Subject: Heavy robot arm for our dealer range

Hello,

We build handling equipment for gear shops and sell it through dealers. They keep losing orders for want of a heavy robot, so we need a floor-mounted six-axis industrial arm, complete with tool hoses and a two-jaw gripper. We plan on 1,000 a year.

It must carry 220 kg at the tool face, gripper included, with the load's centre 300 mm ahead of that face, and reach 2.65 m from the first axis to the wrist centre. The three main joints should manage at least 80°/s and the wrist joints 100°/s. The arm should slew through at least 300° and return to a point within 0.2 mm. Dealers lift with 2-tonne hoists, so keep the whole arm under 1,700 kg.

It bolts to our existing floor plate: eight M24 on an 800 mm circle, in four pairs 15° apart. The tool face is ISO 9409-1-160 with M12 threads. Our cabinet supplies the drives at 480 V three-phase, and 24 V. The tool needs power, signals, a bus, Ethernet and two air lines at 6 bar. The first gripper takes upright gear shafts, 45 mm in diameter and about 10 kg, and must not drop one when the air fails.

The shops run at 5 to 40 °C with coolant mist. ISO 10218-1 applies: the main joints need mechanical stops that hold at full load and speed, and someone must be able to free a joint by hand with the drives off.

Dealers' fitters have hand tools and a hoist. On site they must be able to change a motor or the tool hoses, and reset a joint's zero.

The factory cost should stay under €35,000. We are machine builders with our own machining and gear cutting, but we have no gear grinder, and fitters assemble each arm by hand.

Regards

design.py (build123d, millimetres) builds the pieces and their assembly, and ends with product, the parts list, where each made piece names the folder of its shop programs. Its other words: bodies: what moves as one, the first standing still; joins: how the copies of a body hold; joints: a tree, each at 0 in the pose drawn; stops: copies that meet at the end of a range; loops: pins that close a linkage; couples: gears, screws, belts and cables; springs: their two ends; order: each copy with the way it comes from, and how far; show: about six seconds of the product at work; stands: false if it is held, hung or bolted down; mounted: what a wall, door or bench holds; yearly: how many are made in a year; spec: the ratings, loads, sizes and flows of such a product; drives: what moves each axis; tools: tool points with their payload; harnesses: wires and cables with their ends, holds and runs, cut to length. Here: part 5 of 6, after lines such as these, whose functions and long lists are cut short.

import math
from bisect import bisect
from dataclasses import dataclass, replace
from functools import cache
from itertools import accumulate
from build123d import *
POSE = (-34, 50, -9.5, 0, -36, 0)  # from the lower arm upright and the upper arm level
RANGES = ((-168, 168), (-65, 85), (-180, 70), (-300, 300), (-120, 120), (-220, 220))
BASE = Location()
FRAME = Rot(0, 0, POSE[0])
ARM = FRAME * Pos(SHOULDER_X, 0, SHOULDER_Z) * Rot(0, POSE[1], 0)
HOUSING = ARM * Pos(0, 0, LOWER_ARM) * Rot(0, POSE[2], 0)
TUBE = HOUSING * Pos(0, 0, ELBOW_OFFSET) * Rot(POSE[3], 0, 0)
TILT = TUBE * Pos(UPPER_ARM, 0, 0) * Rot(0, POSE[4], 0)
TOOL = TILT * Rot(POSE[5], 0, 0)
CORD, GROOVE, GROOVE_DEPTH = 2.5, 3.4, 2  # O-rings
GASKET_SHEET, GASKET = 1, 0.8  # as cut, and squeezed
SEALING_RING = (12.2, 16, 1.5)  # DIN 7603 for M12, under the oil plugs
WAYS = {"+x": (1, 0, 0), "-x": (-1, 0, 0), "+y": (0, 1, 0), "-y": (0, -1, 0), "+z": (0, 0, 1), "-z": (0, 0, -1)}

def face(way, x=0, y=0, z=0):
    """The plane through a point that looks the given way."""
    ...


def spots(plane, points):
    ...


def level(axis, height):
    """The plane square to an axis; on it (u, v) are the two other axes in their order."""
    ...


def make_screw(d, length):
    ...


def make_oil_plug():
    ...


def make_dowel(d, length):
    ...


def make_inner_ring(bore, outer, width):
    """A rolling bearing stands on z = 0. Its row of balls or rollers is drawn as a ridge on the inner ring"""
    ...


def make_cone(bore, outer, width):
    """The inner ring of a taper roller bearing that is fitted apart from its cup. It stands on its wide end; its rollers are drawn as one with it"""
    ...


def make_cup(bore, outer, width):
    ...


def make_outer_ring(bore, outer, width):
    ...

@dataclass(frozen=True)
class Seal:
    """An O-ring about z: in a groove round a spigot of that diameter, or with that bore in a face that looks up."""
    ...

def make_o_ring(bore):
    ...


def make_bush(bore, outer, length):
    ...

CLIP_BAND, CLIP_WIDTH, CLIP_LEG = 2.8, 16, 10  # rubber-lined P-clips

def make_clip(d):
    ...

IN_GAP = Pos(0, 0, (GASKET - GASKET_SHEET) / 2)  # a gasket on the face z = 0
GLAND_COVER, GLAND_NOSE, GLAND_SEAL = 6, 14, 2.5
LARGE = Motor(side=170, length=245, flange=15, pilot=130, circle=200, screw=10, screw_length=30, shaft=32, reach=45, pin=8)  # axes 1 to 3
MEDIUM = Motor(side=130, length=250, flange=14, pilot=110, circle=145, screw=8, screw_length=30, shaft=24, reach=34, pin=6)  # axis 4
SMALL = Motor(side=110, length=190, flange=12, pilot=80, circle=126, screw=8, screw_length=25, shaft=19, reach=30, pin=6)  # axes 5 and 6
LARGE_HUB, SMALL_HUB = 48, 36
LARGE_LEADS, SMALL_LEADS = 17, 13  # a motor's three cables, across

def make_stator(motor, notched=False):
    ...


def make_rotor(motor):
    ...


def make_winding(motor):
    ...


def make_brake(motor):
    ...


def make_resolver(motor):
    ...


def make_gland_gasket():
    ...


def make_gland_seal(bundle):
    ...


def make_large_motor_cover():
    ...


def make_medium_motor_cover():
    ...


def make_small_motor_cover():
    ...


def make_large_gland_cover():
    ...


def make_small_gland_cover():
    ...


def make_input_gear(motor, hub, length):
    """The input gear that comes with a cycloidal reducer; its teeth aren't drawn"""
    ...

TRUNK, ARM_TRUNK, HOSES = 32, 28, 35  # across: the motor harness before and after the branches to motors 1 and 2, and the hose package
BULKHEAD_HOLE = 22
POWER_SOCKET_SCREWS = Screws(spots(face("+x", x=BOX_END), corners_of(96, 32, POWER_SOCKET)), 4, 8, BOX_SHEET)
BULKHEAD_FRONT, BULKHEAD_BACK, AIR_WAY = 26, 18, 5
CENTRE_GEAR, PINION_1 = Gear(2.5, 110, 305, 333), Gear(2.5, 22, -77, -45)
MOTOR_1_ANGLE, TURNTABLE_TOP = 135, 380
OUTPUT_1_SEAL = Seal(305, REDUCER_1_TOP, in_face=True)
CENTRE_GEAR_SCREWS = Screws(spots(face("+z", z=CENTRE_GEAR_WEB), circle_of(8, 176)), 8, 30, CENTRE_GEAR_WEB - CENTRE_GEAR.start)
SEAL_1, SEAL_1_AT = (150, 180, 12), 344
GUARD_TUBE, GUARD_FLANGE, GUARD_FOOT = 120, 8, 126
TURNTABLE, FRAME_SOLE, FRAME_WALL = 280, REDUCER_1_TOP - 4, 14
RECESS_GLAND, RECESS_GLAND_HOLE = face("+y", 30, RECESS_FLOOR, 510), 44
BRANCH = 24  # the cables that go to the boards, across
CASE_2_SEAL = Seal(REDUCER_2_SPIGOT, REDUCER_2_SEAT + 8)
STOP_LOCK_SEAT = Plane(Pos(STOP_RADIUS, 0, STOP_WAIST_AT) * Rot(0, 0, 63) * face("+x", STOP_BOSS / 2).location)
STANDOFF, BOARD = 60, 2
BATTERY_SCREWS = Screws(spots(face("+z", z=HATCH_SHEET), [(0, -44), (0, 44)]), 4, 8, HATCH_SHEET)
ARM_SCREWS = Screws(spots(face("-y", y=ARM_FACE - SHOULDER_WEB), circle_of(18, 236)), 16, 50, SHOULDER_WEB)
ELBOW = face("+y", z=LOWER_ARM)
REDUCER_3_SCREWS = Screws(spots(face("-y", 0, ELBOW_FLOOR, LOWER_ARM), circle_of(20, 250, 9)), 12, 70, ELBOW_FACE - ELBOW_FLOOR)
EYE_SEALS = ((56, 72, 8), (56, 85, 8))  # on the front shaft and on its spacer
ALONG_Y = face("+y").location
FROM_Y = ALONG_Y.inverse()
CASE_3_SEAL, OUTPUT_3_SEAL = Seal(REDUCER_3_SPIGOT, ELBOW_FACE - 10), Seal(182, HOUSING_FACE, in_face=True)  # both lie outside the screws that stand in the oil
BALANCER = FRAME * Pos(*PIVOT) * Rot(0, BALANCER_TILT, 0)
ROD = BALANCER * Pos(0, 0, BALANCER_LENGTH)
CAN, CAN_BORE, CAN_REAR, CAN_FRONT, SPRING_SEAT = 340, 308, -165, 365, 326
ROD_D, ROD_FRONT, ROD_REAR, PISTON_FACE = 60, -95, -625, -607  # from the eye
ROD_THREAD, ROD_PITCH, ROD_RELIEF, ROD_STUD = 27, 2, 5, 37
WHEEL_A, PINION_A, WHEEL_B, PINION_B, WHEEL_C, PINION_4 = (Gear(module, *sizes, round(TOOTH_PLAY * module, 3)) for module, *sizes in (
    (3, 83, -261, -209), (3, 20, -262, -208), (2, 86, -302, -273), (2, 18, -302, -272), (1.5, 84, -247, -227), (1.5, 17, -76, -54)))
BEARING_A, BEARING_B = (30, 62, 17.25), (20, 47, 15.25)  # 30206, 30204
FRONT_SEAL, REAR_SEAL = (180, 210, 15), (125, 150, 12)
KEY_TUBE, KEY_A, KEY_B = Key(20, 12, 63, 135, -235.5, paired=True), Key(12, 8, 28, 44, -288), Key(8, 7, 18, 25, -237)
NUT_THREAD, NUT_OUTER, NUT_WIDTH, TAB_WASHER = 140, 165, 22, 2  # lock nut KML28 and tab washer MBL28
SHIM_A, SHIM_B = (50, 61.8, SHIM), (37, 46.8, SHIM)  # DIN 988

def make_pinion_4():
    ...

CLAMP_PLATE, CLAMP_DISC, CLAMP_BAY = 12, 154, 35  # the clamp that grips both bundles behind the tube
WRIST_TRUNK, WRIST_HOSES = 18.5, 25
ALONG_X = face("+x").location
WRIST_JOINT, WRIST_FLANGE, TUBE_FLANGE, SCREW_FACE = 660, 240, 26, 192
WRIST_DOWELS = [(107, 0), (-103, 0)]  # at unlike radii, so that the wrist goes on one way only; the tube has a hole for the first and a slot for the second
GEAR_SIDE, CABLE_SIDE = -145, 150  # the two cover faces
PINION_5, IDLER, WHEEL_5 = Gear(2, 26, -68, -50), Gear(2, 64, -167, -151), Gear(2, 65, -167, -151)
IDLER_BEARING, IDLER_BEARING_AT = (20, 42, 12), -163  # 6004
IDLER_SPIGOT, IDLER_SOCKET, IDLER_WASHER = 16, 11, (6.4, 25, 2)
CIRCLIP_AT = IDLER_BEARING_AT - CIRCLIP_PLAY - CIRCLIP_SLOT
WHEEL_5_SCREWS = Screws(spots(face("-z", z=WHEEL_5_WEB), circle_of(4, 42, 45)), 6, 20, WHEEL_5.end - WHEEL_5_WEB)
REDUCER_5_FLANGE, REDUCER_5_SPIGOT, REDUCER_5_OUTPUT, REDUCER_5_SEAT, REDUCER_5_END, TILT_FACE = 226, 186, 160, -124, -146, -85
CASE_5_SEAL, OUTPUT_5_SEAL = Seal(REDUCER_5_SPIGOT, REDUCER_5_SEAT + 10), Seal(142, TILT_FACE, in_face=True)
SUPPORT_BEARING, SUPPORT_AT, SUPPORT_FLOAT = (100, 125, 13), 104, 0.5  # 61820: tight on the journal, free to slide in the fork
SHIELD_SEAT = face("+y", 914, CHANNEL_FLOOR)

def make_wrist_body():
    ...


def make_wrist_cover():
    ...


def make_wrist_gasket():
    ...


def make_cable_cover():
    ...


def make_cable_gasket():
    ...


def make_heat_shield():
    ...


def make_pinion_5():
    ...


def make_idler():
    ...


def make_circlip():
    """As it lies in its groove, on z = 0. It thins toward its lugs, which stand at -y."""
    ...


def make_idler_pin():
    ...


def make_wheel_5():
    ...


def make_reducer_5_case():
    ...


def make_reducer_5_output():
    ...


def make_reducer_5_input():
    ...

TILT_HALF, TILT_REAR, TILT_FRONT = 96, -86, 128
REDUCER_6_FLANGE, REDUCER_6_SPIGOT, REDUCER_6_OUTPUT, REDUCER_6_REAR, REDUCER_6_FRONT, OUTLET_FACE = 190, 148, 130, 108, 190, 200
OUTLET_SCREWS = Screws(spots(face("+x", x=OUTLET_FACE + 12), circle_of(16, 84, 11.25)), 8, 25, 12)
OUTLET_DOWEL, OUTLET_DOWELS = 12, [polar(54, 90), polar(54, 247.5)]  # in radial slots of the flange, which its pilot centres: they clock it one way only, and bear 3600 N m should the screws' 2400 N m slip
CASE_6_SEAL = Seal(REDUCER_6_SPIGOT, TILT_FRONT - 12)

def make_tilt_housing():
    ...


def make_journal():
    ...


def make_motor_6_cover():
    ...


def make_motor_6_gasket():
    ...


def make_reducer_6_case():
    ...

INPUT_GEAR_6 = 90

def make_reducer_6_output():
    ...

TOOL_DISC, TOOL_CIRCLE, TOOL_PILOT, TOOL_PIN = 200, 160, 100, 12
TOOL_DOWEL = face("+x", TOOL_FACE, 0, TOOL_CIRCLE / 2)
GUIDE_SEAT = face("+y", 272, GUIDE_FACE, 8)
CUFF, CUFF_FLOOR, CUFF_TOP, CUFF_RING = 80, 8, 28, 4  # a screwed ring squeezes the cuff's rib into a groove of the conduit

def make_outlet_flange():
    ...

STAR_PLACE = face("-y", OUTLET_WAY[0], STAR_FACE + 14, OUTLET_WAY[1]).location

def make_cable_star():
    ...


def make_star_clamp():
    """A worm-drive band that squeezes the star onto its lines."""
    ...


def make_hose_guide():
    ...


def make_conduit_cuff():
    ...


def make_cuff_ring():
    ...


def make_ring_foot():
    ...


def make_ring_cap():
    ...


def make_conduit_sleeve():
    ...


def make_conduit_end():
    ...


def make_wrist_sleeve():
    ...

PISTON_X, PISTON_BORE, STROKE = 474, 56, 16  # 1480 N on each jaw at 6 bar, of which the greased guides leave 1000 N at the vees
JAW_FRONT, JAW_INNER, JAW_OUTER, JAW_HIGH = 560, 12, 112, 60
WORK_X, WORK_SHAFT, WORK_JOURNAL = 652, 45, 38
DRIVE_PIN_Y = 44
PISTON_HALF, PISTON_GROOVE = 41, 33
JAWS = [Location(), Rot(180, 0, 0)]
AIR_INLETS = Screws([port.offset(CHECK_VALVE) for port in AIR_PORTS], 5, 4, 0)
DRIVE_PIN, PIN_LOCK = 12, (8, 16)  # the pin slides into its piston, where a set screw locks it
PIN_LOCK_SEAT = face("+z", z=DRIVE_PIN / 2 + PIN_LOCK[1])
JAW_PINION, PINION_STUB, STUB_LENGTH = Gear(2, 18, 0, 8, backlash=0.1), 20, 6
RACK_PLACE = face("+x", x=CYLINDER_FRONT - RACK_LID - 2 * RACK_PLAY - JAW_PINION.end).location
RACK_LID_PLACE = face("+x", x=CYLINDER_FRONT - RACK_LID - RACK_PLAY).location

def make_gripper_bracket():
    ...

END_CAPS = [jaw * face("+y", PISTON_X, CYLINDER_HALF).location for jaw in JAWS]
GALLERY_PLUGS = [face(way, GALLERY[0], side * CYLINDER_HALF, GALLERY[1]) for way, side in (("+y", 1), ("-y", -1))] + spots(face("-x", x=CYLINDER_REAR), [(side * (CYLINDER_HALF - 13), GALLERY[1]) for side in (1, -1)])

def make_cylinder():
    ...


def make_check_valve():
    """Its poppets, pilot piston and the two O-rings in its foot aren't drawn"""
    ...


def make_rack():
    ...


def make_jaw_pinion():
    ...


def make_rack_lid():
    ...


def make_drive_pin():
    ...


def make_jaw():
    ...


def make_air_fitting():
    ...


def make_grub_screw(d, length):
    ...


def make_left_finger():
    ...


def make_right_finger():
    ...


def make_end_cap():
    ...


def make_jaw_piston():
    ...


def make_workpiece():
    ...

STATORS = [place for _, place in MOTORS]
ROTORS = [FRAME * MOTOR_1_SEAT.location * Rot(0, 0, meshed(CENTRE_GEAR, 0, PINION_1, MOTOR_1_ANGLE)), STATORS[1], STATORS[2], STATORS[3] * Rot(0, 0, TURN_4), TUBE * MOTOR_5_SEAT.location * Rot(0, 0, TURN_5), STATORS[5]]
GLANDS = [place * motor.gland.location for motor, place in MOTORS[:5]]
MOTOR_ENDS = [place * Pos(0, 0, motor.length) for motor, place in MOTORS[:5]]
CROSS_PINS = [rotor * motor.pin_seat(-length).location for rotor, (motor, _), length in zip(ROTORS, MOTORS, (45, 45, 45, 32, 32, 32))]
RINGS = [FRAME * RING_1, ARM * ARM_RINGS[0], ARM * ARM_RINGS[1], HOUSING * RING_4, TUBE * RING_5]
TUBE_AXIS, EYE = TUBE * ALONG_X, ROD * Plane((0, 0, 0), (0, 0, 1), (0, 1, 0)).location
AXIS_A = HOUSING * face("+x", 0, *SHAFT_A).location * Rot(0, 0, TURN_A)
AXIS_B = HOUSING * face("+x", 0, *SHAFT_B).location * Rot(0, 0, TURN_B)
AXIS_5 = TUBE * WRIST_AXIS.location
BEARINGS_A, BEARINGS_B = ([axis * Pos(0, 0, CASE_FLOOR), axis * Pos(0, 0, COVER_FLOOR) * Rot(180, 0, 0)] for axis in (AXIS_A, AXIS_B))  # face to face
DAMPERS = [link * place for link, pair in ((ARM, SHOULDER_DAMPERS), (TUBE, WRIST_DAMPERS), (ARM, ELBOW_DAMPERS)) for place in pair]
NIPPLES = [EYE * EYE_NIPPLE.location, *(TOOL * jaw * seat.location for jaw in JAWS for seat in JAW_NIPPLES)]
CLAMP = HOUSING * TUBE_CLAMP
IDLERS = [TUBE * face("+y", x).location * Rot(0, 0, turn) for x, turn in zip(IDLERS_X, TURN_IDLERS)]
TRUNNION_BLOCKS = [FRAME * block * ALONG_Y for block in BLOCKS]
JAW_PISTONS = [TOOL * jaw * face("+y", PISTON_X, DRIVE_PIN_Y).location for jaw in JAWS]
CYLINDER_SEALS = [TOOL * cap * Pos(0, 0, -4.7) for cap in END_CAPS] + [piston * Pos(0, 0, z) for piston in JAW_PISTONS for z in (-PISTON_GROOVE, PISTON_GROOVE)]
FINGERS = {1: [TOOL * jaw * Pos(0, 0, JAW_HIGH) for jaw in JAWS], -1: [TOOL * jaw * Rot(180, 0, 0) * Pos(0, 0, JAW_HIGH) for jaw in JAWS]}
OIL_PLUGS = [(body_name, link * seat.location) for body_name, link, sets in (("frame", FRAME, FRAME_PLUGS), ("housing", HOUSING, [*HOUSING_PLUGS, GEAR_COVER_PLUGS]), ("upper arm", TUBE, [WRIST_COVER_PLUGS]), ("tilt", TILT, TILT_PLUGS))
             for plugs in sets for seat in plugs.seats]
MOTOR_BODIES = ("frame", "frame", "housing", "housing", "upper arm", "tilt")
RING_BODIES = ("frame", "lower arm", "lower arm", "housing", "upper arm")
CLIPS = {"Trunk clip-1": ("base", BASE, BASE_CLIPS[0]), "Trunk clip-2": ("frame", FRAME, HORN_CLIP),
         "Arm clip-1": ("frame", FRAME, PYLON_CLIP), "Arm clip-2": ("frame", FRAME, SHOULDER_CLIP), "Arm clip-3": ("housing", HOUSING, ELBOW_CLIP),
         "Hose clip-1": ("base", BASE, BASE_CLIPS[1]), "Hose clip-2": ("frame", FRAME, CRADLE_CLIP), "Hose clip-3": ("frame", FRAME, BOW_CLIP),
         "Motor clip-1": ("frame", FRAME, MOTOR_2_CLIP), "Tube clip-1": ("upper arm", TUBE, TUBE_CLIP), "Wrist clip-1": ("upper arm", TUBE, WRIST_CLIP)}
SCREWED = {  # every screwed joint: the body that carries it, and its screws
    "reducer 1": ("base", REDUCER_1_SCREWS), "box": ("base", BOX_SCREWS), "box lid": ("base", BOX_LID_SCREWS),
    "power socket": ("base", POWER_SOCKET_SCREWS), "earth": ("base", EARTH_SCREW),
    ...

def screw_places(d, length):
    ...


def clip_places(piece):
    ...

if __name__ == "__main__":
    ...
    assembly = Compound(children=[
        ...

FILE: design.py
        BEARINGS_A[1] * Pos(0, 0, BEARING_A[2]) * make_bush(*SHIM_A),  # Shim ring-1
        BEARINGS_B[1] * Pos(0, 0, BEARING_B[2]) * make_bush(*SHIM_B),  # Fast shim ring-1
        *[place * make_cup(*BEARING_B) for place in BEARINGS_B],  # Fast bearing outer
        *[place * make_cone(*BEARING_B) for place in BEARINGS_B],  # Fast bearing inner
        ROTORS[3] * make_pinion_4(),  # Axis 4 pinion-1
        TUBE * make_wrist_body(),  # Wrist body-1
        TUBE * make_wrist_cover(),  # Wrist cover-1
        TUBE * level("y", GEAR_SIDE).location * IN_GAP * make_wrist_gasket(),  # Wrist gasket-1
        TUBE * make_cable_cover(),  # Cable cover-1
        TUBE * level("y", CABLE_SIDE + GASKET).location * IN_GAP * make_cable_gasket(),  # Cable cover gasket-1
        *[TUBE * seat.location * make_dowel(8, 24) for seat in spots(face("+x", x=WRIST_JOINT - 12), WRIST_DOWELS)],  # Wrist dowel
        TUBE * SHIELD_SEAT.location * make_heat_shield(),  # Heat shield-1
        ROTORS[4] * make_pinion_5(),  # Axis 5 pinion-1
        *[place * make_idler() for place in IDLERS],  # Idler
        *[place * make_idler_pin() for place in IDLERS],  # Idler pin
        *[place * Pos(0, 0, IDLER_BEARING_AT) * make_outer_ring(*IDLER_BEARING) for place in IDLERS],  # Idler bearing outer
        *[place * Pos(0, 0, IDLER_BEARING_AT) * make_inner_ring(*IDLER_BEARING) for place in IDLERS],  # Idler bearing inner
        *[place * Pos(0, 0, CIRCLIP_AT) * make_circlip() for place in IDLERS],  # Idler circlip
        *[place * Pos(0, 0, IDLER_BEARING_AT - IDLER_WASHER[2]) * make_bush(*IDLER_WASHER) for place in IDLERS],  # Idler washer
        AXIS_5 * make_wheel_5(),  # Axis 5 wheel-1
        AXIS_5 * make_reducer_5_case(),  # Reducer 5 case-1
        TILT * ALONG_Y * make_reducer_5_output(),  # Reducer 5 output-1
        AXIS_5 * make_reducer_5_input(),  # Reducer 5 input-1
        AXIS_5 * CASE_5_SEAL.place * make_o_ring(CASE_5_SEAL.bore),  # Case 5 O-ring-1
        TILT * ALONG_Y * OUTPUT_5_SEAL.place * make_o_ring(OUTPUT_5_SEAL.bore),  # Output 5 O-ring-1
        AXIS_5 * Pos(0, 0, SUPPORT_AT) * make_outer_ring(*SUPPORT_BEARING),  # Support bearing outer-1
        AXIS_5 * Pos(0, 0, SUPPORT_AT) * make_inner_ring(*SUPPORT_BEARING),  # Support bearing inner-1
        TILT * make_tilt_housing(),  # Tilt housing-1
        TILT * ALONG_Y * make_journal(),  # Journal-1
        TILT * make_motor_6_cover(),  # Axis 6 motor cover-1
        TILT * level("x", TILT_REAR).location * IN_GAP * make_motor_6_gasket(),  # Axis 6 cover gasket-1
        TILT * ALONG_X * make_reducer_6_case(),  # Reducer 6 case-1
        TILT * ALONG_X * CASE_6_SEAL.place * make_o_ring(CASE_6_SEAL.bore),  # Case 6 O-ring-1
        TOOL * ALONG_X * make_reducer_6_output(),  # Reducer 6 output-1
        ROTORS[5] * make_input_gear(SMALL, SMALL_HUB, INPUT_GEAR_6),  # Reducer 6 input-1
        *[place * make_stator(LARGE) for place in STATORS[:3]],  # Large motor stator
        *[place * make_winding(LARGE) for place in STATORS[:3]],  # Large motor winding
        *[place * make_brake(LARGE) for place in STATORS[:3]],  # Large motor brake
        *[place * make_resolver(LARGE) for place in STATORS[:3]],  # Large motor resolver
        *[place * make_rotor(LARGE) for place in ROTORS[:3]],  # Large motor rotor
        *[place * make_large_motor_cover() for place in MOTOR_ENDS[:3]],  # Large motor cover
        *[place * LARGE.seal.place * make_o_ring(LARGE.seal.bore) for place in STATORS[:3]],  # Large motor O-ring
        *[place * LARGE.pilot_seal.place * make_o_ring(LARGE.pilot_seal.bore) for place in STATORS[:3]],  # Large motor pilot O-ring
        STATORS[3] * make_stator(MEDIUM),  # Medium motor stator-1
        STATORS[3] * make_winding(MEDIUM),  # Medium motor winding-1
        STATORS[3] * make_brake(MEDIUM),  # Medium motor brake-1
        STATORS[3] * make_resolver(MEDIUM),  # Medium motor resolver-1
        ROTORS[3] * make_rotor(MEDIUM),  # Medium motor rotor-1
        MOTOR_ENDS[3] * make_medium_motor_cover(),  # Medium motor cover-1
        STATORS[3] * MEDIUM.seal.place * make_o_ring(MEDIUM.seal.bore),  # Medium motor O-ring-1
        STATORS[3] * MEDIUM.pilot_seal.place * make_o_ring(MEDIUM.pilot_seal.bore),  # Medium motor pilot O-ring-1
        STATORS[4] * make_stator(SMALL),  # Small motor stator-1
        STATORS[5] * make_stator(SMALL, notched=True),  # Axis 6 motor stator-1
        *[place * make_winding(SMALL) for place in STATORS[4:]],  # Small motor winding
        *[place * make_brake(SMALL) for place in STATORS[4:]],  # Small motor brake
        *[place * make_resolver(SMALL) for place in STATORS[4:]],  # Small motor resolver
        *[place * make_rotor(SMALL) for place in ROTORS[4:]],  # Small motor rotor
        MOTOR_ENDS[4] * make_small_motor_cover(),  # Small motor cover-1
        STATORS[4] * SMALL.seal.place * make_o_ring(SMALL.seal.bore),  # Small motor O-ring-1
        *[place * SMALL.pilot_seal.place * make_o_ring(SMALL.pilot_seal.bore) for place in STATORS[4:]],  # Small motor pilot O-ring
        *[place * make_large_gland_cover() for place in GLANDS[:3]],  # Large gland cover
        *[place * make_small_gland_cover() for place in GLANDS[3:]],  # Small gland cover
        *[place * IN_GAP * make_gland_gasket() for place in GLANDS],  # Gland gasket
        *[place * make_gland_seal(LARGE_LEADS) for place in GLANDS[:3]],  # Large gland seal
        *[place * make_gland_seal(SMALL_LEADS) for place in GLANDS[3:]],  # Small gland seal
        *[place * make_dowel(LARGE.pin, 45) for place in CROSS_PINS[:3]],  # Large cross pin
        *[place * make_dowel(SMALL.pin, 32) for place in CROSS_PINS[3:]],  # Small cross pin
        *[place * Pos(0, 0, SEALING_RING[2]) * make_oil_plug() for _, place in OIL_PLUGS],  # Oil plug
        *[place * make_bush(*SEALING_RING) for _, place in OIL_PLUGS],  # Sealing ring
        *[place * make_ring_foot() for place in RINGS],  # Ring foot
        *[place * make_ring_cap() for place in RINGS],  # Ring cap
        *[place * make_conduit_sleeve() for place in RINGS[:3]],  # Conduit sleeve
        RINGS[3] * make_conduit_end(),  # Conduit end-1
        RINGS[4] * Rot(0, 180, 0) * make_wrist_sleeve(),  # Wrist sleeve-1
        *[place * make_clip(TRUNK) for place in clip_places("Trunk clip")],  # Trunk clip
        *[place * make_clip(ARM_TRUNK) for place in clip_places("Arm clip")],  # Arm clip
        *[place * make_clip(HOSES) for place in clip_places("Hose clip")],  # Hose clip
        *[place * make_clip(LARGE_LEADS) for place in clip_places("Motor clip")],  # Motor clip
        *[place * make_clip(WRIST_TRUNK) for place in clip_places("Tube clip")],  # Tube clip

        *[place * make_clip(SMALL_LEADS) for place in clip_places("Wrist clip")],  # Wrist clip
        TOOL * make_outlet_flange(),  # Outlet flange-1
        *[TOOL * seat.location * make_dowel(OUTLET_DOWEL, 24) for seat in spots(face("+x", x=OUTLET_FACE - 12), OUTLET_DOWELS)],  # Outlet dowel
        TOOL * STAR_PLACE * make_cable_star(),  # Cable star-1
        TOOL * STAR_PLACE * make_star_clamp(),  # Star clamp-1
        TOOL * GUIDE_SEAT.location * make_hose_guide(),  # Hose guide-1
        TOOL * GUIDE_SEAT.location * make_conduit_cuff(),  # Conduit cuff-1
        TOOL * GUIDE_SEAT.offset(CUFF_TOP).location * make_cuff_ring(),  # Cuff ring-1
        TOOL * TOOL_DOWEL.offset(-11).location * make_dowel(TOOL_PIN, 24),  # Tool dowel-1
        TOOL * make_gripper_bracket(),  # Gripper bracket-1
        TOOL * make_cylinder(),  # Gripper cylinder-1
        *[TOOL * cap * make_end_cap() for cap in END_CAPS],  # End cap
        *[place * make_jaw_piston() for place in JAW_PISTONS],  # Jaw piston
        *[place * make_o_ring(PISTON_BORE - 2 * GROOVE_DEPTH) for place in CYLINDER_SEALS],  # Cylinder O-ring
        *[TOOL * seat.location * make_grub_screw(10, 10) for seat in GALLERY_PLUGS[:2]],  # Gallery plug
        *[TOOL * seat.location * make_grub_screw(6, 4) for seat in GALLERY_PLUGS[2:]],  # Port plug
        TOOL * make_check_valve(),  # Check valve-1
        *[TOOL * port.location * make_air_fitting() for port in AIR_INLETS.seats],  # Air fitting
        TOOL * RACK_PLACE * make_jaw_pinion(),  # Jaw pinion-1
        *[TOOL * jaw * RACK_PLACE * make_rack() for jaw in JAWS],  # Rack
        TOOL * RACK_LID_PLACE * make_rack_lid(),  # Rack lid-1
        *[TOOL * jaw * make_jaw() for jaw in JAWS],  # Jaw
        *[TOOL * jaw * face("-x", JAW_FRONT - 2, DRIVE_PIN_Y).location * make_drive_pin() for jaw in JAWS],  # Drive pin
        *[piston * PIN_LOCK_SEAT.location * make_grub_screw(*PIN_LOCK) for piston in JAW_PISTONS],  # Pin lock screw
        *[place * make_left_finger() for place in FINGERS[1]],  # Left finger
        *[place * make_right_finger() for place in FINGERS[-1]],  # Right finger
        TOOL * Pos(WORK_X, 0, 0) * make_workpiece(),  # Workpiece-1
        *[place * make_screw(4, 8) for place in screw_places(4, 8)],  # Screw M4x8
        *[place * make_screw(4, 12) for place in screw_places(4, 12)],  # Screw M4x12
        *[place * make_screw(4, 16) for place in screw_places(4, 16)],  # Screw M4x16
        *[place * make_screw(5, 12) for place in screw_places(5, 12)],  # Screw M5x12
        *[place * make_screw(5, 16) for place in screw_places(5, 16)],  # Screw M5x16
        *[place * make_screw(5, 20) for place in screw_places(5, 20)],  # Screw M5x20
        *[place * make_screw(5, 25) for place in screw_places(5, 25)],  # Screw M5x25
        *[place * make_screw(5, 30) for place in screw_places(5, 30)],  # Screw M5x30
        *[place * make_screw(6, 12) for place in screw_places(6, 12)],  # Screw M6x12
        *[place * make_screw(6, 16) for place in screw_places(6, 16)],  # Screw M6x16
        *[place * make_screw(6, 20) for place in screw_places(6, 20)],  # Screw M6x20
        *[place * make_screw(6, 30) for place in screw_places(6, 30)],  # Screw M6x30
        *[place * make_screw(6, 35) for place in screw_places(6, 35)],  # Screw M6x35
        *[place * make_screw(6, 45) for place in screw_places(6, 45)],  # Screw M6x45
        *[place * make_screw(8, 12) for place in screw_places(8, 12)],  # Screw M8x12
        *[place * make_screw(8, 20) for place in screw_places(8, 20)],  # Screw M8x20
        *[place * make_screw(8, 25) for place in screw_places(8, 25)],  # Screw M8x25
        *[place * make_screw(8, 30) for place in screw_places(8, 30)],  # Screw M8x30
        *[place * make_screw(8, 45) for place in screw_places(8, 45)],  # Screw M8x45
        *[place * make_screw(10, 30) for place in screw_places(10, 30)],  # Screw M10x30
        *[place * make_screw(10, 65) for place in screw_places(10, 65)],  # Screw M10x65
        *[place * make_screw(12, 35) for place in screw_places(12, 35)],  # Screw M12x35
        *[place * make_screw(12, 45) for place in screw_places(12, 45)],  # Screw M12x45
        *[place * make_screw(12, 50) for place in screw_places(12, 50)],  # Screw M12x50
        *[place * make_screw(12, 70) for place in screw_places(12, 70)],  # Screw M12x70
        *[place * make_screw(16, 50) for place in screw_places(16, 50)],  # Screw M16x50
        *[place * make_screw(16, 70) for place in screw_places(16, 70)],  # Screw M16x70
        *[place * make_screw(16, 140) for place in screw_places(16, 140)],  # Screw M16x140
    ])


# ---------------------------------------------------------------- pieces
PAINT, DARK_PAINT, BLACK_PAINT, YELLOW = "#c2ced4 paint", "#4a4b4d paint", "#1d1d20 paint", "#d6bd3c plastic"
PIN_STEEL = "structural steel S355"
IRON, CAST_ALUMINIUM, GEAR_STEEL, SHAFT_STEEL, PLATE_STEEL, BAR_ALUMINIUM = "ductile iron", "aluminium A356", "case-hardening steel 16MnCr5", "steel C45", "mild steel S235", "aluminium 6061-T6"
MADE = [
    (IRON, PAINT, "Base, Frame, Lower arm, Balancer housing, Arm housing, Arm tube, Tilt housing, Bearing block, Rod eye"),
    (IRON, DARK_PAINT, "Outlet flange, Balancer piston"),
    (CAST_ALUMINIUM, PAINT, "Wrist body, Gear cover, Wrist cover, Cable cover, Hose guide, Ring foot, Ring cap"), (CAST_ALUMINIUM, DARK_PAINT, "Gripper bracket"),
    ("aluminium A380", PAINT, "Large motor cover, Medium motor cover, Small motor cover, Axis 6 motor cover"), ("aluminium A380", BLACK_PAINT, "Rear cap"),
    (GEAR_STEEL, "ground steel", "Centre gear, Axis 1 pinion, Tube wheel, Slow shaft, Slow wheel, Fast shaft, Fast wheel, Axis 4 pinion, Axis 5 pinion, Idler, Axis 5 wheel, Jaw pinion"),
    (SHAFT_STEEL, "steel", "Rack, Rear shaft, Front shaft, Front spacer, Idler pin, Journal, Workpiece"), (SHAFT_STEEL, "chrome", "Pull rod"),
    (SHAFT_STEEL, PAINT, "Guide sleeve"), (PIN_STEEL, PAINT, "Stop pin"), (SHAFT_STEEL, "blackened steel", "Jaw, Left finger, Right finger"),
    (PLATE_STEEL, PAINT, "Electronics cover, Button cover, Battery cover, Balancer lid, Liner keeper, Harness stay, Tube cover, Button guard, Damper plate, Tube clamp, Cuff ring"),
    (PLATE_STEEL, DARK_PAINT, "Hose bracket, Bow stay"), (PLATE_STEEL, BLACK_PAINT, "Connector bracket, Arm tab"),
    ("galvanised steel DX51D", "zinc steel", "Connector box, Connector lid, Heat shield, Rack lid"),
    (BAR_ALUMINIUM, PAINT, "Large gland cover, Small gland cover"), (BAR_ALUMINIUM, "dark grey anodised", "Gripper cylinder, End cap"), (BAR_ALUMINIUM, "aluminium", "Jaw piston"),
    ("acetal (POM)", "black plastic", "Protection tube, Arm clamp, Guide liner, Tube liner, Window guard"),
    ("rubber NBR", "black rubber", "Conduit sleeve, Conduit cuff, Release button, Gear case gasket, Wrist gasket, Electronics gasket, Hatch gasket, Gland gasket, "
                                   "Box gasket, Box lid gasket, Cable cover gasket, Axis 6 cover gasket"),
    ("rubber NBR", YELLOW, "Conduit end, Wrist sleeve, Damper, Cable star"),
    ("spring steel", "blackened steel", "Outer spring, Inner spring"),  # hot-coiled 51CrV4, tempered, shot-peened and preset to bear 770 MPa
    ("FR4", "green plastic", "Measurement board, Brake board")]
MOTOR_NAMES = ("Large", "Large", "Large", "Medium", "Small", "Small")
MOTOR_NUMBERS = (1, 2, 3, 1, 1, 2)


def thread(d, pitch, start, end, male=True):
    return {"male": male, "d": d, "pitch": pitch, "from": [0, 0, start], "to": [0, 0, end]}


def bought(name, grams, material="steel C45", finish="steel", threads=()):
    return {"bought": name, "material": material, "finish": finish, "grams": grams, **({"threads": list(threads)} if threads else {})}


def o_ring(seal):
    return {"bought": f"ORING {seal.bore}x{CORD}"}


def bearing(piece, name, grams):
    return {f"{piece} {ring}": bought(name, grams / 2, "bearing steel 100Cr6", "ground steel") for ring in ("outer", "inner")}


def reducer(axis, name, grams, threads=((), (), ())):
    return {f"Reducer {axis} {part}": bought(name, g, "alloy steel 42CrMo4", PAINT if part == "case" else "steel", t) for part, g, t in zip(("case", "output", "input"), grams, threads)}


def servo(size, motor, torque, grams):
    name = f"AC servo motor {motor.side} mm flange, 480 V, {torque} N m, with 24 V holding brake, resolver and thermistor"
    return {f"{size} motor stator": bought(name, 0.24 * grams, "aluminium 6061-T6", PAINT, motor.cover_screws().threads() + motor.gland_screws().threads()),
            f"{size} motor winding": bought(name, 0.4 * grams, "copper", "copper"), f"{size} motor rotor": bought(name, 0.24 * grams),
            f"{size} motor brake": bought(name, 0.11 * grams, finish="blackened steel"), f"{size} motor resolver": bought(name, 0.01 * grams, "aluminium 6061-T6", "aluminium"),
            f"{size} motor O-ring": o_ring(motor.seal), f"{size} motor pilot O-ring": o_ring(motor.pilot_seal)}


PIECES = {
    **{name: {"folder": name.lower().replace(" ", "_"), "material": material, "finish": finish} for material, finish, names in MADE for name in names.split(", ")},
    **reducer(1, "hollow cycloidal reducer with main bearings, seal and drain plug, 37.4:1, 4900 N m", (62000, 68000, 12000), ((), (), CENTRE_GEAR_SCREWS.threads())),
    **reducer(2, "cycloidal reducer with main bearings, seal and input gear, 260:1, 7000 N m", (29000, 66200, 800), ((), ARM_SCREWS.at(FROM_Y).threads(), ())),
    **reducer(3, "cycloidal reducer with main bearings, seal and input gear, 236:1, 5000 N m", (28200, 28000, 800), (REDUCER_3_SCREWS.at(ELBOW.location.inverse()).threads(), (), ())),
    **reducer(5, "cycloidal reducer with main bearings, seal and input shaft, 65:1, 1400 N m", (4200, 8000, 300), ((), (), WHEEL_5_SCREWS.threads())),
    **reducer(6, "cycloidal reducer with main bearings, seal and input gear, 93:1, 800 N m", (5500, 8500, 350), ((), OUTLET_SCREWS.at(ALONG_X.inverse()).threads(), ())),
    **servo("Large", LARGE, 30, 27000), **servo("Medium", MEDIUM, 14.5, 13000), **servo("Small", SMALL, 10.5, 8000),
    **bearing("Eye bearing", "spherical roller bearing 22209, 45 x 85 x 23", 580), **bearing("Front bearing", "taper roller bearing 32930, 150 x 210 x 38", 3900),
    **bearing("Rear bearing", "taper roller bearing 32928, 140 x 190 x 32", 2550), **bearing("Slow bearing", "tapered rolling bearing ISO 355 3DB, bore 30, outside 62, 17.25 wide", 230),
    **bearing("Fast bearing", "tapered rolling bearing ISO 355 2DB, bore 20, outside 47, 15.25 wide", 125),
    **bearing("Idler bearing", "ball bearing 6004, 20 x 42 x 12", 70), **bearing("Support bearing", "ball bearing 61820-2RS C3, 100 x 125 x 13", 310),
    **{name: bought("rotary shaft seal {} x {} x {}, type A, nbr".format(*size), grams, "rubber NBR", "black rubber")
       for name, size, grams in (("Axis 1 seal", SEAL_1, 130), ("Front seal", FRONT_SEAL, 190), ("Rear seal", REAR_SEAL, 100), ("Small eye seal", EYE_SEALS[0], 18), ("Large eye seal", EYE_SEALS[1], 36))},
    **{name: bought(f"round-ended feather key, {key.width} wide, {key.height} high, {key.length} long", round(0.0073 * key.width * key.height * key.length))
       for name, key in (("Tube key", KEY_TUBE), ("Slow key", KEY_A), ("Fast key", KEY_B))},
    **{name[:-2]: bought(f"P-clip {clip.d} mm, band {CLIP_WIDTH} wide, rubber-lined steel, M6", clip.d, PLATE_STEEL, "zinc steel") for name, (_, _, clip) in CLIPS.items()},
    **{f"{name} O-ring": o_ring(seal) for name, seal in (("Output 1", OUTPUT_1_SEAL), ("Case 2", CASE_2_SEAL), ("Case 3", CASE_3_SEAL), ("Output 3", OUTPUT_3_SEAL),
                                                         ("Case 5", CASE_5_SEAL), ("Output 5", OUTPUT_5_SEAL), ("Case 6", CASE_6_SEAL))},
    **{f"Screw M{s.d}x{s.length}": {"bought": f"ISO4762 M{s.d}x{s.length}", "finish": "zinc steel"} for _, s in SCREWED.values()},  # class 12.9, zinc flake, set with threadlocker
    "Nut M8": {"bought": "ISO7040 M8", "finish": "zinc steel"}, "Shim ring": bought("shim ring DIN 988, 50 x 62 x 0.5", 4), "Fast shim ring": bought("shim ring DIN 988, 37 x 47 x 0.5", 2.5),
    "Sealing ring": bought("flat sealing ring DIN 7603 12 x 16 x 1.5, copper, for M12", 1.1, "copper", "copper"),
    "Lock nut": bought("shaft lock nut KML28, M140x2", 990, threads=[thread(NUT_THREAD, 2, 0, NUT_WIDTH, False)]),  # it preloads the tube's bearings
    "Tab washer": bought("tab washer MBL28 for a shaft lock nut, bore 140, 2 thick", 90, PLATE_STEEL),
    "Oil plug": bought("screw plug DIN908 M12x1.5, steel, hexagon socket 6", 13.4, PLATE_STEEL, "zinc steel", [thread(12, 1.5, 0, -12)]),
    "Trunnion bush": bought("wrapped composite bush 50 x 55 x 20", 60), "Idler washer": bought("large washer M6, 25 x 2, zinc steel", 7, PLATE_STEEL, "zinc steel"),
    "Idler circlip": {**bought("bore circlip DIN 472 42 x 1.75, groove 44.5 x 1.85", 5.4, "spring steel", "blackened steel"), "flexible": True},
    "Power socket": bought("modular heavy-duty panel connector in a screening housing, 16 poles of 40 A, 16 of 16 A and earth, 500 V, IP67, with flange gasket and sealed back shell", 260, "aluminium A380", "aluminium", POWER_SOCKET_SCREWS.threads()),
    "Signal socket": bought("M23 panel feed-through connector, 17 poles, 150 V", 70, "brass C360", "nickel", [thread(BULKHEAD_HOLE, 1, 0, -BULKHEAD_BACK)]),
    "Panel socket": bought("M23 panel feed-through connector, 12 poles, 250 V", 70, "brass C360", "nickel", [thread(BULKHEAD_HOLE, 1, 0, -BULKHEAD_BACK)]),
    "Hose coupling": bought("bulkhead hose coupling M22x1, 16 bar", 80, "brass C360", "nickel", [thread(BULKHEAD_HOLE, 1, 0, -BULKHEAD_BACK)]),
    "Panel nut": bought("hex panel nut M22x1, 27 across flats, 5 high", 10, "brass C360", "nickel", [thread(BULKHEAD_HOLE, 1, 0, 5, False)]),
    "Standoff": bought(f"male-female hexagon standoff M4 x {STANDOFF} + 8, 7 across flats, brass", 21, "brass C360", "brass", [thread(4, 0.7, 0, -8), thread(4, 0.7, STANDOFF, STANDOFF - 10, False)]),
    "Battery": bought("lithium battery pack 7.2 V 2.6 Ah, in a case with two M4 lugs, with fuse and lead", 75, "ABS", "black plastic", BATTERY_SCREWS.threads()),
    # A motor's gland seal and the wrist's grommet have a hole for each cable; they are drawn with one bore round the bundle
    **{f"{size} gland seal": bought(f"slit three-hole rubber grommet {leads} x {leads + 2 * GLAND_SEAL:g} x {GLAND_NOSE}", 3, "rubber NBR", "black rubber") for size, leads in (("Large", LARGE_LEADS), ("Small", SMALL_LEADS))},
    **{name: bought(f"split multi-hole rubber grommet {bore} x {hole}, for a wall of {wall}", grams, "rubber NBR", "black rubber") for name, bore, hole, wall, grams in (
        ("Grommet", BRANCH, RECESS_GLAND_HOLE, FRAME_WALL, 28), ("Wrist trunk grommet", WRIST_TRUNK, CLAMP_BAY, CLAMP_PLATE, 18), ("Wrist hose grommet", WRIST_HOSES, CLAMP_BAY, CLAMP_PLATE, 13))},
    "Grease nipple": bought("flush grease nipple DIN 3405, M6, 7 across flats", 2, PLATE_STEEL, "zinc steel", [thread(6, 1, 0, -5)]),
    "Star clamp": bought("worm-drive hose clip DIN 3017, 60 to 80, band 9 wide", 28, PLATE_STEEL, "blackened steel"),
    "Check valve": bought("double pilot-operated check valve for air, flange-mounted on two O-rings, M5 ports, manual exhaust, 10 bar", 170, BAR_ALUMINIUM, "dark grey anodised", AIR_INLETS.threads()),
    "Air fitting": bought("round-bodied M5 stud connector for 6 mm air tube, 10 bar", 6, "brass C360", "nickel", [thread(5, 0.8, 0, -4)]),
    "Cylinder O-ring": o_ring(Seal(PISTON_BORE, PISTON_GROOVE)), "Gallery plug": {"bought": "ISO4026 M10x10"}, "Port plug": {"bought": "ISO4026 M6x4"}, "Pin lock screw": {"bought": "ISO4026 M8x16"},  # set with thread sealant
    "Cover dowel": {"bought": "ISO2338 8x24"}, "Wrist dowel": {"bought": "ISO2338 8x24"}, "Tool dowel": {"bought": "ISO2338 12x24"}, "Outlet dowel": {"bought": "ISO2338 12x24"},
    "Stop lock screw": {"bought": "ISO4026 M10x16"},
    "Drive pin": bought("hardened pull-out pin ISO 8735, 12 x 90, tapped M6 in one end", 76),
    "Large cross pin": bought("headless pin with three full-length grooves, ISO 8740, 8 x 45", 17), "Small cross pin": bought("headless pin with three full-length grooves, ISO 8740, 6 x 32", 7)}
PIECES["Elbow damper"] = {**PIECES["Damper"], "finish": "black rubber"}
PIECES["Axis 6 motor stator"] = {key: value for key, value in PIECES["Small motor stator"].items() if key != "threads"}
PIECES["Pull rod"]["threads"] = [thread(ROD_THREAD, ROD_PITCH, ROD_FRONT + ROD_RELIEF, ROD_FRONT + ROD_STUD)]  # set with threadlocker
PIECES["Rod eye"]["threads"] = [{"male": False, "d": ROD_THREAD, "pitch": ROD_PITCH, "from": [ROD_FRONT, 0, 0], "to": [ROD_FRONT + ROD_STUD + 4, 0, 0]}]


# ---------------------------------------------------------------- bodies, joints and drives
def copies(text):
    """Copies from a list such as "Frame, Idler-2, Standoff-1..4"; a bare name is the first copy."""
    out = []
    for item in text.split(", "):
        name, _, numbers = item.rpartition("-")
        first, _, last = numbers.partition("..")
        out += [f"{name}-{k}" for k in range(int(first), int(last or first) + 1)] if first.isdigit() else [item + "-1"]
    return out


def screw_copies(joint):
    screws, before = SCREWED[joint][1], list(SCREWED)[:list(SCREWED).index(joint)]
    first = sum(len(s.seats) for s in (SCREWED[other][1] for other in before) if (s.d, s.length) == (screws.d, screws.length))
    return [f"Screw M{screws.d}x{screws.length}-{first + k + 1}" for k in range(len(screws.seats))]


def motor_part(axis, part):
    if (axis, part) == (6, "stator"):
        return "Axis 6 motor stator-1"
    return f"{MOTOR_NAMES[axis - 1]} motor {part}-{MOTOR_NUMBERS[axis - 1]}"


def point(link, x=0, y=0, z=0):
    return [round(v, 3) for v in (link * Pos(x, y, z)).position]


def toward(link, way):
    return [round(v, 6) for v in (link * Pos(*WAYS.get(way, way))).position - link.position]


PINIONS = ("Axis 1 pinion-1", "Reducer 2 input-1", "Reducer 3 input-1", "Axis 4 pinion-1", "Axis 5 pinion-1", "Reducer 6 input-1")
PINS = copies("Large cross pin-1..3, Small cross pin-1..3")
GLAND_COVERS = copies("Large gland cover-1..3, Small gland cover-1..2")
GLAND_SEALS = copies("Large gland seal-1..3, Small gland seal-1..2")
DAMPER_PADS = copies("Damper-1..4, Elbow damper-1..2")
SLEEVES = copies("Conduit sleeve-1..3, Conduit end, Wrist sleeve")
BODIES = {name: copies(text) for name, text in {
    "base": "Base, Connector box, Connector lid, Box gasket, Box lid gasket, Power socket, Signal socket, Panel socket-1..4, Hose coupling-1..2, Panel nut-1..7, Reducer 1 case",
    "frame": "Frame, Reducer 1 output, Axis 1 seal, Protection tube, Stop pin, Stop lock screw, Bow stay, Measurement board, Brake board, Standoff-1..4, Grommet, Electronics cover, Button cover, "
             "Button guard, Release button-1..7, Battery cover, Battery, Electronics gasket, Hatch gasket-1..2, Hose bracket, Nut M8-1..2, Reducer 2 case, Bearing block-1..2, Rear shaft-1..2, Output 1 O-ring, Case 2 O-ring",
    "centre gear": "Centre gear, Reducer 1 input",
    "lower arm": "Lower arm, Reducer 2 output, Arm tab, Arm clamp-1..2, Damper-1..2, Elbow damper-1..2, Damper plate-1..2, Damper plate-5..6, Eye bearing inner, Front shaft, Front spacer, Reducer 3 case, Case 3 O-ring",
    "balancer": "Balancer housing, Trunnion bush-1..2, Balancer lid, Rear cap, Guide sleeve, Guide liner, Liner keeper, Outer spring, Inner spring",
    "rod": "Pull rod, Balancer piston, Rod eye, Eye bearing outer, Small eye seal, Large eye seal, Grease nipple",
    "housing": "Arm housing, Reducer 3 output, Gear cover, Cover dowel-1..2, Connector bracket, Harness stay, Panel socket-5..8, Hose coupling-3..4, Panel nut-8..13, Tube clamp-1..2, "
               "Wrist trunk grommet, Wrist hose grommet, Fast shim ring, "
               "Front bearing outer, Rear bearing outer, Front seal, Rear seal, Slow bearing outer-1..2, Fast bearing outer-1..2, Shim ring, Gear case gasket, Output 3 O-ring",
    "slow shaft": "Slow shaft, Slow wheel, Slow key, Slow bearing inner-1..2",
    "fast shaft": "Fast shaft, Fast wheel, Fast key, Fast bearing inner-1..2",
    "upper arm": "Arm tube, Tube cover, Tube liner, Window guard, Tab washer, Front bearing inner, Rear bearing inner, Tube wheel, Tube key-1..2, Lock nut, Wrist body, Wrist cover, Cable cover, Heat shield, Damper-3..4, Damper plate-3..4, "
                 "Cable cover gasket, Wrist dowel-1..2, Wrist trunk grommet-2, "
                 "Idler pin-1..2, Idler bearing inner-1..2, Idler washer-1..2, Reducer 5 case, Support bearing outer, Wrist gasket, Case 5 O-ring",
    "idler 1": "Idler-1, Idler bearing outer-1, Idler circlip-1", "idler 2": "Idler-2, Idler bearing outer-2, Idler circlip-2",
    "wrist wheel": "Axis 5 wheel, Reducer 5 input",
    "tilt": "Tilt housing, Reducer 5 output, Journal, Support bearing inner, Axis 6 motor cover, Axis 6 cover gasket, Reducer 6 case, Output 5 O-ring, Case 6 O-ring",
    "tool": "Outlet flange, Outlet dowel-1..2, Reducer 6 output, Cable star, Star clamp, Hose guide, Conduit cuff, Cuff ring, Tool dowel, Gripper bracket, "
            "Check valve, Gripper cylinder, End cap-1..2, Cylinder O-ring-1..2, Gallery plug-1..2, Port plug-1..2, Air fitting-1..2, Rack lid",
    "jaw pinion": "Jaw pinion",
    "jaw 1": "Jaw-1, Rack-1, Jaw piston-1, Drive pin-1, Cylinder O-ring-3..4, Left finger-1, Right finger-1, Pin lock screw-1, Grease nipple-2..3",
    "jaw 2": "Jaw-2, Rack-2, Jaw piston-2, Drive pin-2, Cylinder O-ring-5..6, Left finger-2, Right finger-2, Pin lock screw-2, Grease nipple-4..5",
    "work": "Workpiece"}.items()}
for axis, carrier in enumerate(MOTOR_BODIES, 1):
    BODIES[carrier] += [motor_part(axis, part) for part in ("stator", "winding", "brake", "resolver", "pilot O-ring")]
    if axis < 6:
        BODIES[carrier] += [motor_part(axis, "cover"), motor_part(axis, "O-ring"), GLAND_COVERS[axis - 1], GLAND_SEALS[axis - 1], f"Gland gasket-{axis}"]
    BODIES[f"rotor {axis}"] = [motor_part(axis, "rotor"), PINIONS[axis - 1], PINS[axis - 1]]
for number, carrier in enumerate(RING_BODIES, 1):
    BODIES[carrier] += [f"Ring foot-{number}", f"Ring cap-{number}", SLEEVES[number - 1]]
for number, (carrier, _) in enumerate(OIL_PLUGS, 1):
    BODIES[carrier] += [f"Oil plug-{number}", f"Sealing ring-{number}"]
for joint, (carrier, _) in SCREWED.items():
    BODIES[carrier] += screw_copies(joint) + [joint] * (joint in CLIPS)


def hinge(name, on, moves, link, way="+z", **more):
    return {"name": name, "type": "hinge", "on": on, "moves": moves, "at": point(link), "axis": toward(link, way), **more}


def geared(follows, drive, ratio, follower, driver, **more):
    return {"follows": follows, "drive": drive, "ratio": ratio, "between": copies(f"{follower}, {driver}"), **more}


CHAIN = ("base", "frame", "lower arm", "housing", "upper arm", "tilt", "tool")
AXES = ((FRAME * Pos(0, 0, 200), "+z"), (ARM, "+y"), (HOUSING * Pos(0, -170, 0), "+y"), (TUBE, "+x"), (TILT, "+y"), (TOOL * Pos(150, 0, 0), "+x"))
TORQUES = ((3800, 10600), (6600, 16500), (5000, 12000), (1320, 3800), (1320, 3300), (650, 1900))  # rated and peak, N m. The balancer takes up to 8000 off axis 2; motors 2 and 3 hold 7800 and 7000 at rest
JOINTS = [
    *(hinge(f"axis {k + 1}", CHAIN[k], CHAIN[k + 1], *AXES[k], range=[end - POSE[k] for end in RANGES[k]]) for k in range(6)),
    *(hinge(f"rotor {k + 1}", MOTOR_BODIES[k], f"rotor {k + 1}", ROTORS[k]) for k in range(6)),
    hinge("centre gear", "frame", "centre gear", *AXES[0]),
    hinge("slow shaft", "housing", "slow shaft", BEARINGS_A[0]), hinge("fast shaft", "housing", "fast shaft", BEARINGS_B[0]),
    hinge("wrist wheel", "upper arm", "wrist wheel", AXIS_5 * Pos(0, 0, REDUCER_5_SEAT)),
    *(hinge(f"idler {k}", "upper arm", f"idler {k}", place * Pos(0, 0, IDLER_BEARING_AT)) for k, place in enumerate(IDLERS, 1)),
    hinge("balancer", "frame", "balancer", BALANCER, "+y"),
    {"name": "rod", "type": "slide", "on": "balancer", "moves": "rod", "at": point(BALANCER, z=CAN_FRONT), "axis": toward(BALANCER, "+z")},
    *({"name": f"jaw {k}", "type": "slide", "on": "tool", "moves": f"jaw {k}", "at": point(piston), "axis": toward(piston, "+z"), "range": [0, STROKE]} for k, piston in enumerate(JAW_PISTONS, 1)),
    hinge("jaw pinion", "tool", "jaw pinion", TOOL * RACK_PLACE),
    {"name": "work", "type": "slide", "on": "tool", "moves": "work", "at": point(TOOL, WORK_X), "axis": toward(TOOL, "+z"), "range": [0, 240], "loose": True}]
COUPLES = [
    geared("centre gear", "axis 1", 37.4, "Reducer 1 input", "Reducer 1 output", unit=True),
    geared("rotor 1", "centre gear", -CENTRE_GEAR.count / PINION_1.count, "Axis 1 pinion", "Centre gear"),
    geared("rotor 2", "axis 2", 260, "Reducer 2 input", "Reducer 2 output", unit=True),
    geared("rotor 3", "axis 3", 236, "Reducer 3 input", "Reducer 3 output", unit=True),
    geared("slow shaft", "axis 4", -WHEEL_A.count / PINION_A.count, "Slow shaft", "Tube wheel"),
    geared("fast shaft", "slow shaft", -WHEEL_B.count / PINION_B.count, "Fast shaft", "Slow wheel"),
    geared("rotor 4", "fast shaft", -WHEEL_C.count / PINION_4.count, "Axis 4 pinion", "Fast wheel"),
    geared("wrist wheel", "axis 5", 65, "Reducer 5 input", "Reducer 5 output", unit=True),
    geared("idler 1", "wrist wheel", -WHEEL_5.count / IDLER.count, "Idler-1", "Axis 5 wheel"), geared("idler 2", "idler 1", -1, "Idler-2", "Idler-1"),
    geared("rotor 5", "idler 2", -IDLER.count / PINION_5.count, "Axis 5 pinion", "Idler-2"),
    geared("rotor 6", "axis 6", 93, "Reducer 6 input", "Reducer 6 output", unit=True),
    geared("jaw pinion", "jaw 1", -math.degrees(1 / JAW_PINION.pitch_radius), "Jaw pinion", "Rack-1"), geared("jaw 2", "jaw pinion", -math.radians(JAW_PINION.pitch_radius), "Rack-2", "Jaw pinion")]
PRESSED = [
    ("Axis 1 seal, Grommet", "Frame"), ("Release button-1..7", "Button cover"), ("Trunnion bush-1..2", "Balancer housing"), ("Eye bearing outer, Small eye seal, Large eye seal", "Rod eye"),
    ("Front bearing outer, Rear bearing outer, Front seal, Slow bearing outer-1, Fast bearing outer-1, Cover dowel-1..2", "Arm housing"),
    ("Rear seal, Slow bearing outer-2, Fast bearing outer-2", "Gear cover"), ("Front bearing inner, Tube wheel, Tube liner", "Arm tube"), ("Outlet dowel-1..2", "Reducer 6 output"),
    ("Slow wheel, Slow bearing inner-1..2", "Slow shaft"), ("Fast wheel, Fast bearing inner-1..2", "Fast shaft"),
    ("Wrist dowel-1..2, Wrist trunk grommet-2", "Wrist body"), ("Support bearing inner", "Journal"), ("Cable star, Tool dowel", "Outlet flange"),
    *((f"{inner}-{k}", f"{outer}-{k}") for inner, outer in (("Rear shaft", "Bearing block"), ("Idler bearing outer", "Idler"), ("Drive pin", "Jaw"), ("Drive pin", "Rack")) for k in (1, 2)),
    *zip(GLAND_SEALS, GLAND_COVERS), *((pin, motor_part(axis, "rotor")) for axis, pin in enumerate(PINS, 1))]
JOINS = [[inner, *copies(outer), "press"] for inners, outer in PRESSED for inner in copies(inners)]
JOINS += [[insert, f"Ring cap-{k}", "clamp"] for k, insert in enumerate(SLEEVES, 1)]
JOINS += [[*copies(pair), "clamp"] for pair in ("Wrist trunk grommet, Tube clamp", "Wrist hose grommet, Tube clamp", "Cable star, Star clamp")]
JOINS += [[f"Idler circlip-{k}", f"Idler-{k}", "snap"] for k in (1, 2)]
JOINS += [[pad, f"Damper plate-{k}", "glue"] for k, pad in enumerate(DAMPER_PADS, 1)]


# ---------------------------------------------------------------- order of assembly
def put(text, link=None, way="+z", travel=0):
    step = {"put": [text] if text[0] == "@" else copies(text)}
    return {**step, "from": toward(link, way), "travel": travel} if travel else step


def put_round(text, link, *moves):
    return {**put(text), "path": [toward(link, move) for move in moves]}


def group(name, steps, *way_in):
    return [{"group": name, "steps": steps}, put("@" + name, *way_in)]


def tighten(joint, link=None, *moves):
    screws, names = SCREWED[joint][1], ", ".join(screw_copies(joint))
    return put_round(names, link, *moves) if moves else put(names, screws.seats[0].location, "+z", screws.length + 5)


def fit_clip(name, *moves):
    _, link, fitted = CLIPS[name]
    return [put_round(name, link, *moves) if moves else put(name, link * fitted.place, "+z", 30), tighten(name, link, *moves)]


def plugs(*numbers):
    return [put(f"{piece}-{k}", OIL_PLUGS[k - 1][1], "+z", 20) for k in numbers for piece in ("Sealing ring", "Oil plug")]


def fit_motor(axis, travel):
    rotor = ROTORS[axis - 1]
    unit = ", ".join(motor_part(axis, part) for part in ("stator", "winding", "rotor", "brake", "resolver"))
    gland = fit_gland(axis) if axis == 5 else []  # the other motors' glands come on the harness
    return [*group(f"motor {axis}", [put(unit), put(motor_part(axis, "pilot O-ring"), rotor, "-z", 60), put(PINIONS[axis - 1], rotor, "-z", 60), put(PINS[axis - 1], rotor, "+x", 60), *gland], rotor, "+z", travel), tighten(f"motor {axis}")]


def fit_reducer(axis, parts, link, way, travel, *pressed, **rings):
    """A reducer goes in with its O-rings and what is pressed into it at the bench; rings: the side from which each is fitted."""
    unit = ", ".join(f"Reducer {axis} {part}" for part in parts.split())
    return group(f"reducer {axis}", [put(unit), *pressed, *(put(f"{part.title()} {axis} O-ring", link, side, 75) for part, side in rings.items())], link, way, travel)


def shut_motor(axis):
    return [put(motor_part(axis, "O-ring"), STATORS[axis - 1], "+z", 80), put(motor_part(axis, "cover"), STATORS[axis - 1], "+z", 80), tighten(f"motor cover {axis}")]


def fit_ring_foot(k):
    return [put(f"Ring foot-{k}", RINGS[k - 1], "+y", 40), tighten(f"ring foot {k}")]


def shut_ring(k):
    ring = RINGS[k - 1]
    return [put(SLEEVES[k - 1], ring, "+y", 90), put(f"Ring cap-{k}", ring, "+y", 90), tighten(f"ring cap {k}", ring, (0, 90, 0), (0, 0, -150))]


def fit_damper(k, way="+z", travel=30):
    return [*group(f"damper {k}", [put(f"Damper plate-{k}"), put(DAMPER_PADS[k - 1], DAMPERS[k - 1], "+z", 20)], DAMPERS[k - 1], way, travel), tighten(f"damper {k}")]


def fit_clamp():
    """The halves are drawn shut round both bundles, and then screwed down together."""
    steps = [put("Tube clamp-1"), put("Wrist trunk grommet, Wrist hose grommet", CLAMP, "-y", 40), put("Tube clamp-2", CLAMP, "-y", 40), tighten("tube clamp 1"), tighten("tube clamp 2")]
    return [*group("tube clamp", steps, HOUSING, "-x", 40), tighten("tube clamp")]


def fit_nipple(k):
    return put(f"Grease nipple-{k}", NIPPLES[k - 1], "+z", 15)


def fit_gland(axis):
    on_gland = lambda piece: put(piece, GLANDS[axis - 1], "+z", 20)
    return [on_gland(f"Gland gasket-{axis}"), on_gland(GLAND_COVERS[axis - 1]), tighten(f"gland cover {axis}"), on_gland(GLAND_SEALS[axis - 1])]


def fit_cones(name, places):
    return [put(f"{name} bearing inner-{k}", place, "+z", 30) for k, place in enumerate(places, 1)]


def rings_of(name, k=1):
    return f"{name} outer-{k}, {name} inner-{k}"


CONNECTOR_STEPS = [put("Connector box"), put("Power socket, Signal socket, Panel socket-1..4, Hose coupling-1..2", BASE, "-x", 50), tighten("power socket"), put("Panel nut-1..7", BASE, "+x", 30)]
BALANCER_STEPS = [  # a press, then a jack in the lid's hole, holds the springs until both ends are pinned
    put("Balancer housing"), put("Trunnion bush-1", BALANCER, "+y", 40), put("Trunnion bush-2", BALANCER, "-y", 40),
    put("Guide sleeve", BALANCER, "+z", 220), put("Guide liner", BALANCER, "+z", 220), put("Liner keeper", BALANCER, "+z", 20), tighten("guide sleeve"),
    put("Outer spring, Inner spring", BALANCER, "-z", 550),
    *group("rod", [put("Balancer piston"), put("Pull rod", ROD, "+z", 50), tighten("piston")], BALANCER, "-z", 750),
    put("Balancer lid", BALANCER, "-z", 40), tighten("balancer lid"),
    *group("eye", [put("Rod eye"), put(rings_of("Eye bearing"), EYE, "+z", 60), put("Small eye seal", EYE, "-z", 20), put("Large eye seal", EYE, "+z", 20), put("Front spacer", EYE, "+z", 40), fit_nipple(1)], ROD, "+z", 60),
    *(step for k, block in enumerate(TRUNNION_BLOCKS, 1) for step in group(f"block {k}", [put(f"Bearing block-{k}"), put(f"Rear shaft-{k}", block, "-z", 60)], block, "+z", 60))]
TILT_STEPS = [put("Tilt housing"), *plugs(11, 12), *fit_reducer(6, "case output", TILT, "+x", 50, put("Outlet dowel-1..2", TOOL, "+x", 20), case="-x"), tighten("reducer 6"), *fit_motor(6, 290)]
WRIST_STEPS = [
    put("Wrist body"), *group("tilt", TILT_STEPS, TUBE, "+x", 300),
    *fit_reducer(5, "case output input", TUBE, "-y", 90, case="+y", output="+y"), tighten("reducer 5"), tighten("tilt"),
    *group("journal", [put("Journal"), put(rings_of("Support bearing"), TUBE, "-y", 40)], TUBE, "+y", 80), tighten("journal"),
    put("Axis 5 wheel", TUBE, "-y", 40), tighten("wrist wheel"), put("Idler pin-1..2", TUBE, "-y", 50),
    *(step for k in (1, 2) for step in group(f"idler {k}", [put(f"Idler-{k}"), put(rings_of("Idler bearing", k), TUBE, "-y", 30), put(f"Idler circlip-{k}", TUBE, "-y", 15)], TUBE, "-y", 40)),
    put("Idler washer-1..2", TUBE, "-y", 20), tighten("idlers"), *fit_motor(5, 350), put("Wrist gasket", TUBE, "-y", 50), put("Wrist cover", TUBE, "-y", 50), tighten("wrist cover"), *plugs(9, 10),
    put("Wrist dowel-1..2, Wrist trunk grommet-2", TUBE, "-x", 30)]
TUBE_STEPS = [put("Arm tube"), put("Window guard", TUBE, "+y", 40), tighten("window guard"), *group("wrist", WRIST_STEPS, TUBE, "+x", 50),
              *(put_round(", ".join(screw_copies("wrist")[half]), TUBE, (-60, 0, 0), (0, 0, out)) for half, out in ((slice(5), 150), (slice(5, None), -150))), *fit_ring_foot(5)]

COUNTERSHAFT_STEPS = [  # each gets its wheel and cones under the press, and both go in together, in mesh
    put("Fast shaft"), put("Fast key", AXIS_B, "+x", 20), put("Fast wheel", AXIS_B, "+z", 70), *fit_cones("Fast", BEARINGS_B),
    *group("slow shaft", [put("Slow shaft"), put("Slow key", AXIS_A, "+x", 20), put("Slow wheel", AXIS_A, "-z", 60), *fit_cones("Slow", BEARINGS_A)], HOUSING, "-y", 60)]
HOUSING_STEPS = [
    put("Arm housing"), *fit_reducer(3, "case output", HOUSING, "-y", 60, case="-y", output="+y"), tighten("housing"), *plugs(5, 6), *fit_ring_foot(4),
    put(rings_of("Front bearing"), TUBE, "+x", 100), put("Front seal", TUBE, "+x", 50), *group("tube", TUBE_STEPS, TUBE, "+x", 650), put(rings_of("Rear bearing"), TUBE, "-x", 200),
    put("Tab washer", TUBE, "-x", 170), put("Lock nut", TUBE, "-x", 170), put("Slow bearing outer-1, Fast bearing outer-1", TUBE, "-x", 120),
    *(put_round(f"Tube key-{k}", TUBE_AXIS, (out, 0, 0), (0, 0, -140)) for k, out in ((1, 15), (2, -15))), put("Tube wheel", TUBE, "-x", 150), put("Tube liner", TUBE, "-x", 650),
    *group("countershafts", COUNTERSHAFT_STEPS, TUBE, "-x", 150),
    put("Cover dowel-1..2", TUBE, "-x", 30), put("Gear case gasket", TUBE, "-x", 90),
    *group("gear cover", [put("Gear cover"), put("Rear seal", TUBE, "+x", 70), put("Shim ring, Fast shim ring", TUBE, "+x", 70),
                          put("Slow bearing outer-2, Fast bearing outer-2", TUBE, "+x", 70)], TUBE, "-x", 90),
    tighten("gear cover"), *plugs(7, 8), put("Harness stay", HOUSING, "+x", 40), tighten("harness stay"), *fit_clip("Arm clip-3"), *fit_motor(4, 120), *fit_motor(3, 160)]
GRIPPER_STEPS = [put("Gripper cylinder"), *(put(plug, TOOL * seat.location, "+z", 15) for plug, seat in zip(copies("Gallery plug-1..2, Port plug-1..2"), GALLERY_PLUGS)),
                 put("Check valve", TOOL, "-x", 20), tighten("check valve"), put("Air fitting-1..2", TOOL, "-x", 20),
                 put("Jaw pinion", TOOL, "+x", 30), put("Rack-1..2", TOOL, "+x", 30), put("Rack lid", TOOL, "+x", 20), tighten("rack lid")]
for k, piston in enumerate(JAW_PISTONS, 1):
    GRIPPER_STEPS += [
        *group(f"piston {k}", [put(f"Jaw piston-{k}"), put(f"Cylinder O-ring-{2 * k + 1}", piston, "-z", 15), put(f"Cylinder O-ring-{2 * k + 2}", piston, "+z", 15)], piston, "+z", 130),
        put(f"Jaw-{k}", piston, "+z", 130), put(f"Drive pin-{k}", TOOL, "+x", 110), put(f"Pin lock screw-{k}", piston, "+z", 80), fit_nipple(2 * k), fit_nipple(2 * k + 1),
        *group(f"end cap {k}", [put(f"End cap-{k}"), put(f"Cylinder O-ring-{k}", piston, "-z", 15)], piston, "+z", 30), tighten(f"end cap {k}")]
UNDER_CRADLE = ((0, 0, 180), (-300, 0, 0))  # the way into the connector box
ORDER = [
    put("Base"), tighten("earth"), put("Box gasket", BASE, "-x", 30), *group("connector box", CONNECTOR_STEPS, BASE, "-x", 160), tighten("box"),
    *fit_reducer(1, "case output input", BASE, "+z", 200, output="+z"), tighten("reducer 1"), put("Centre gear", BASE, "+z", 80), tighten("centre gear"),
    *group("frame", [put("Frame"), put("Axis 1 seal, Stop pin", BASE, "-z", 120), put("Stop lock screw", FRAME * STOP_LOCK_SEAT.location, "+z", 30)], BASE, "+z", 150), tighten("frame"), *plugs(1, 2, 3, 4),
    put_round("Protection tube", FRAME, (0, 0, TURNTABLE_TOP - GUARD_FOOT + 1), (-70, 0, 0), (0, 0, 700)), tighten("protection tube"),
    *fit_reducer(2, "case output", FRAME, "-y", 140, case="+y"), tighten("reducer 2"), *fit_motor(1, 400), *fit_motor(2, 160),
    put("Measurement board", FRAME, "+y", 160), put("Standoff-1..4", FRAME, "+y", 120), put("Brake board", FRAME, "+y", 60), tighten("brake board"),
    *group("lower arm", [put("Lower arm"), *(step for k in (1, 2, 5, 6) for step in fit_damper(k)), put("Arm tab", ARM, "+x", 20), tighten("arm tab"),
                         put_round("Arm clamp-1", ARM, (0, -25, 0), (0, 0, 110), (0, 160, 0)), put_round("Arm clamp-2", ARM, (0, -5, 0), (0, 0, -110), (0, 180, 0)), tighten("arm clamps")], ARM, "-y", 300), tighten("lower arm"),
    *group("balancer", BALANCER_STEPS, FRAME, "-x", 700), tighten("bearing blocks"), put("Front shaft", ARM, "-y", 120), tighten("front shaft"), put("Rear cap", BALANCER, "-z", 30), tighten("rear cap"),
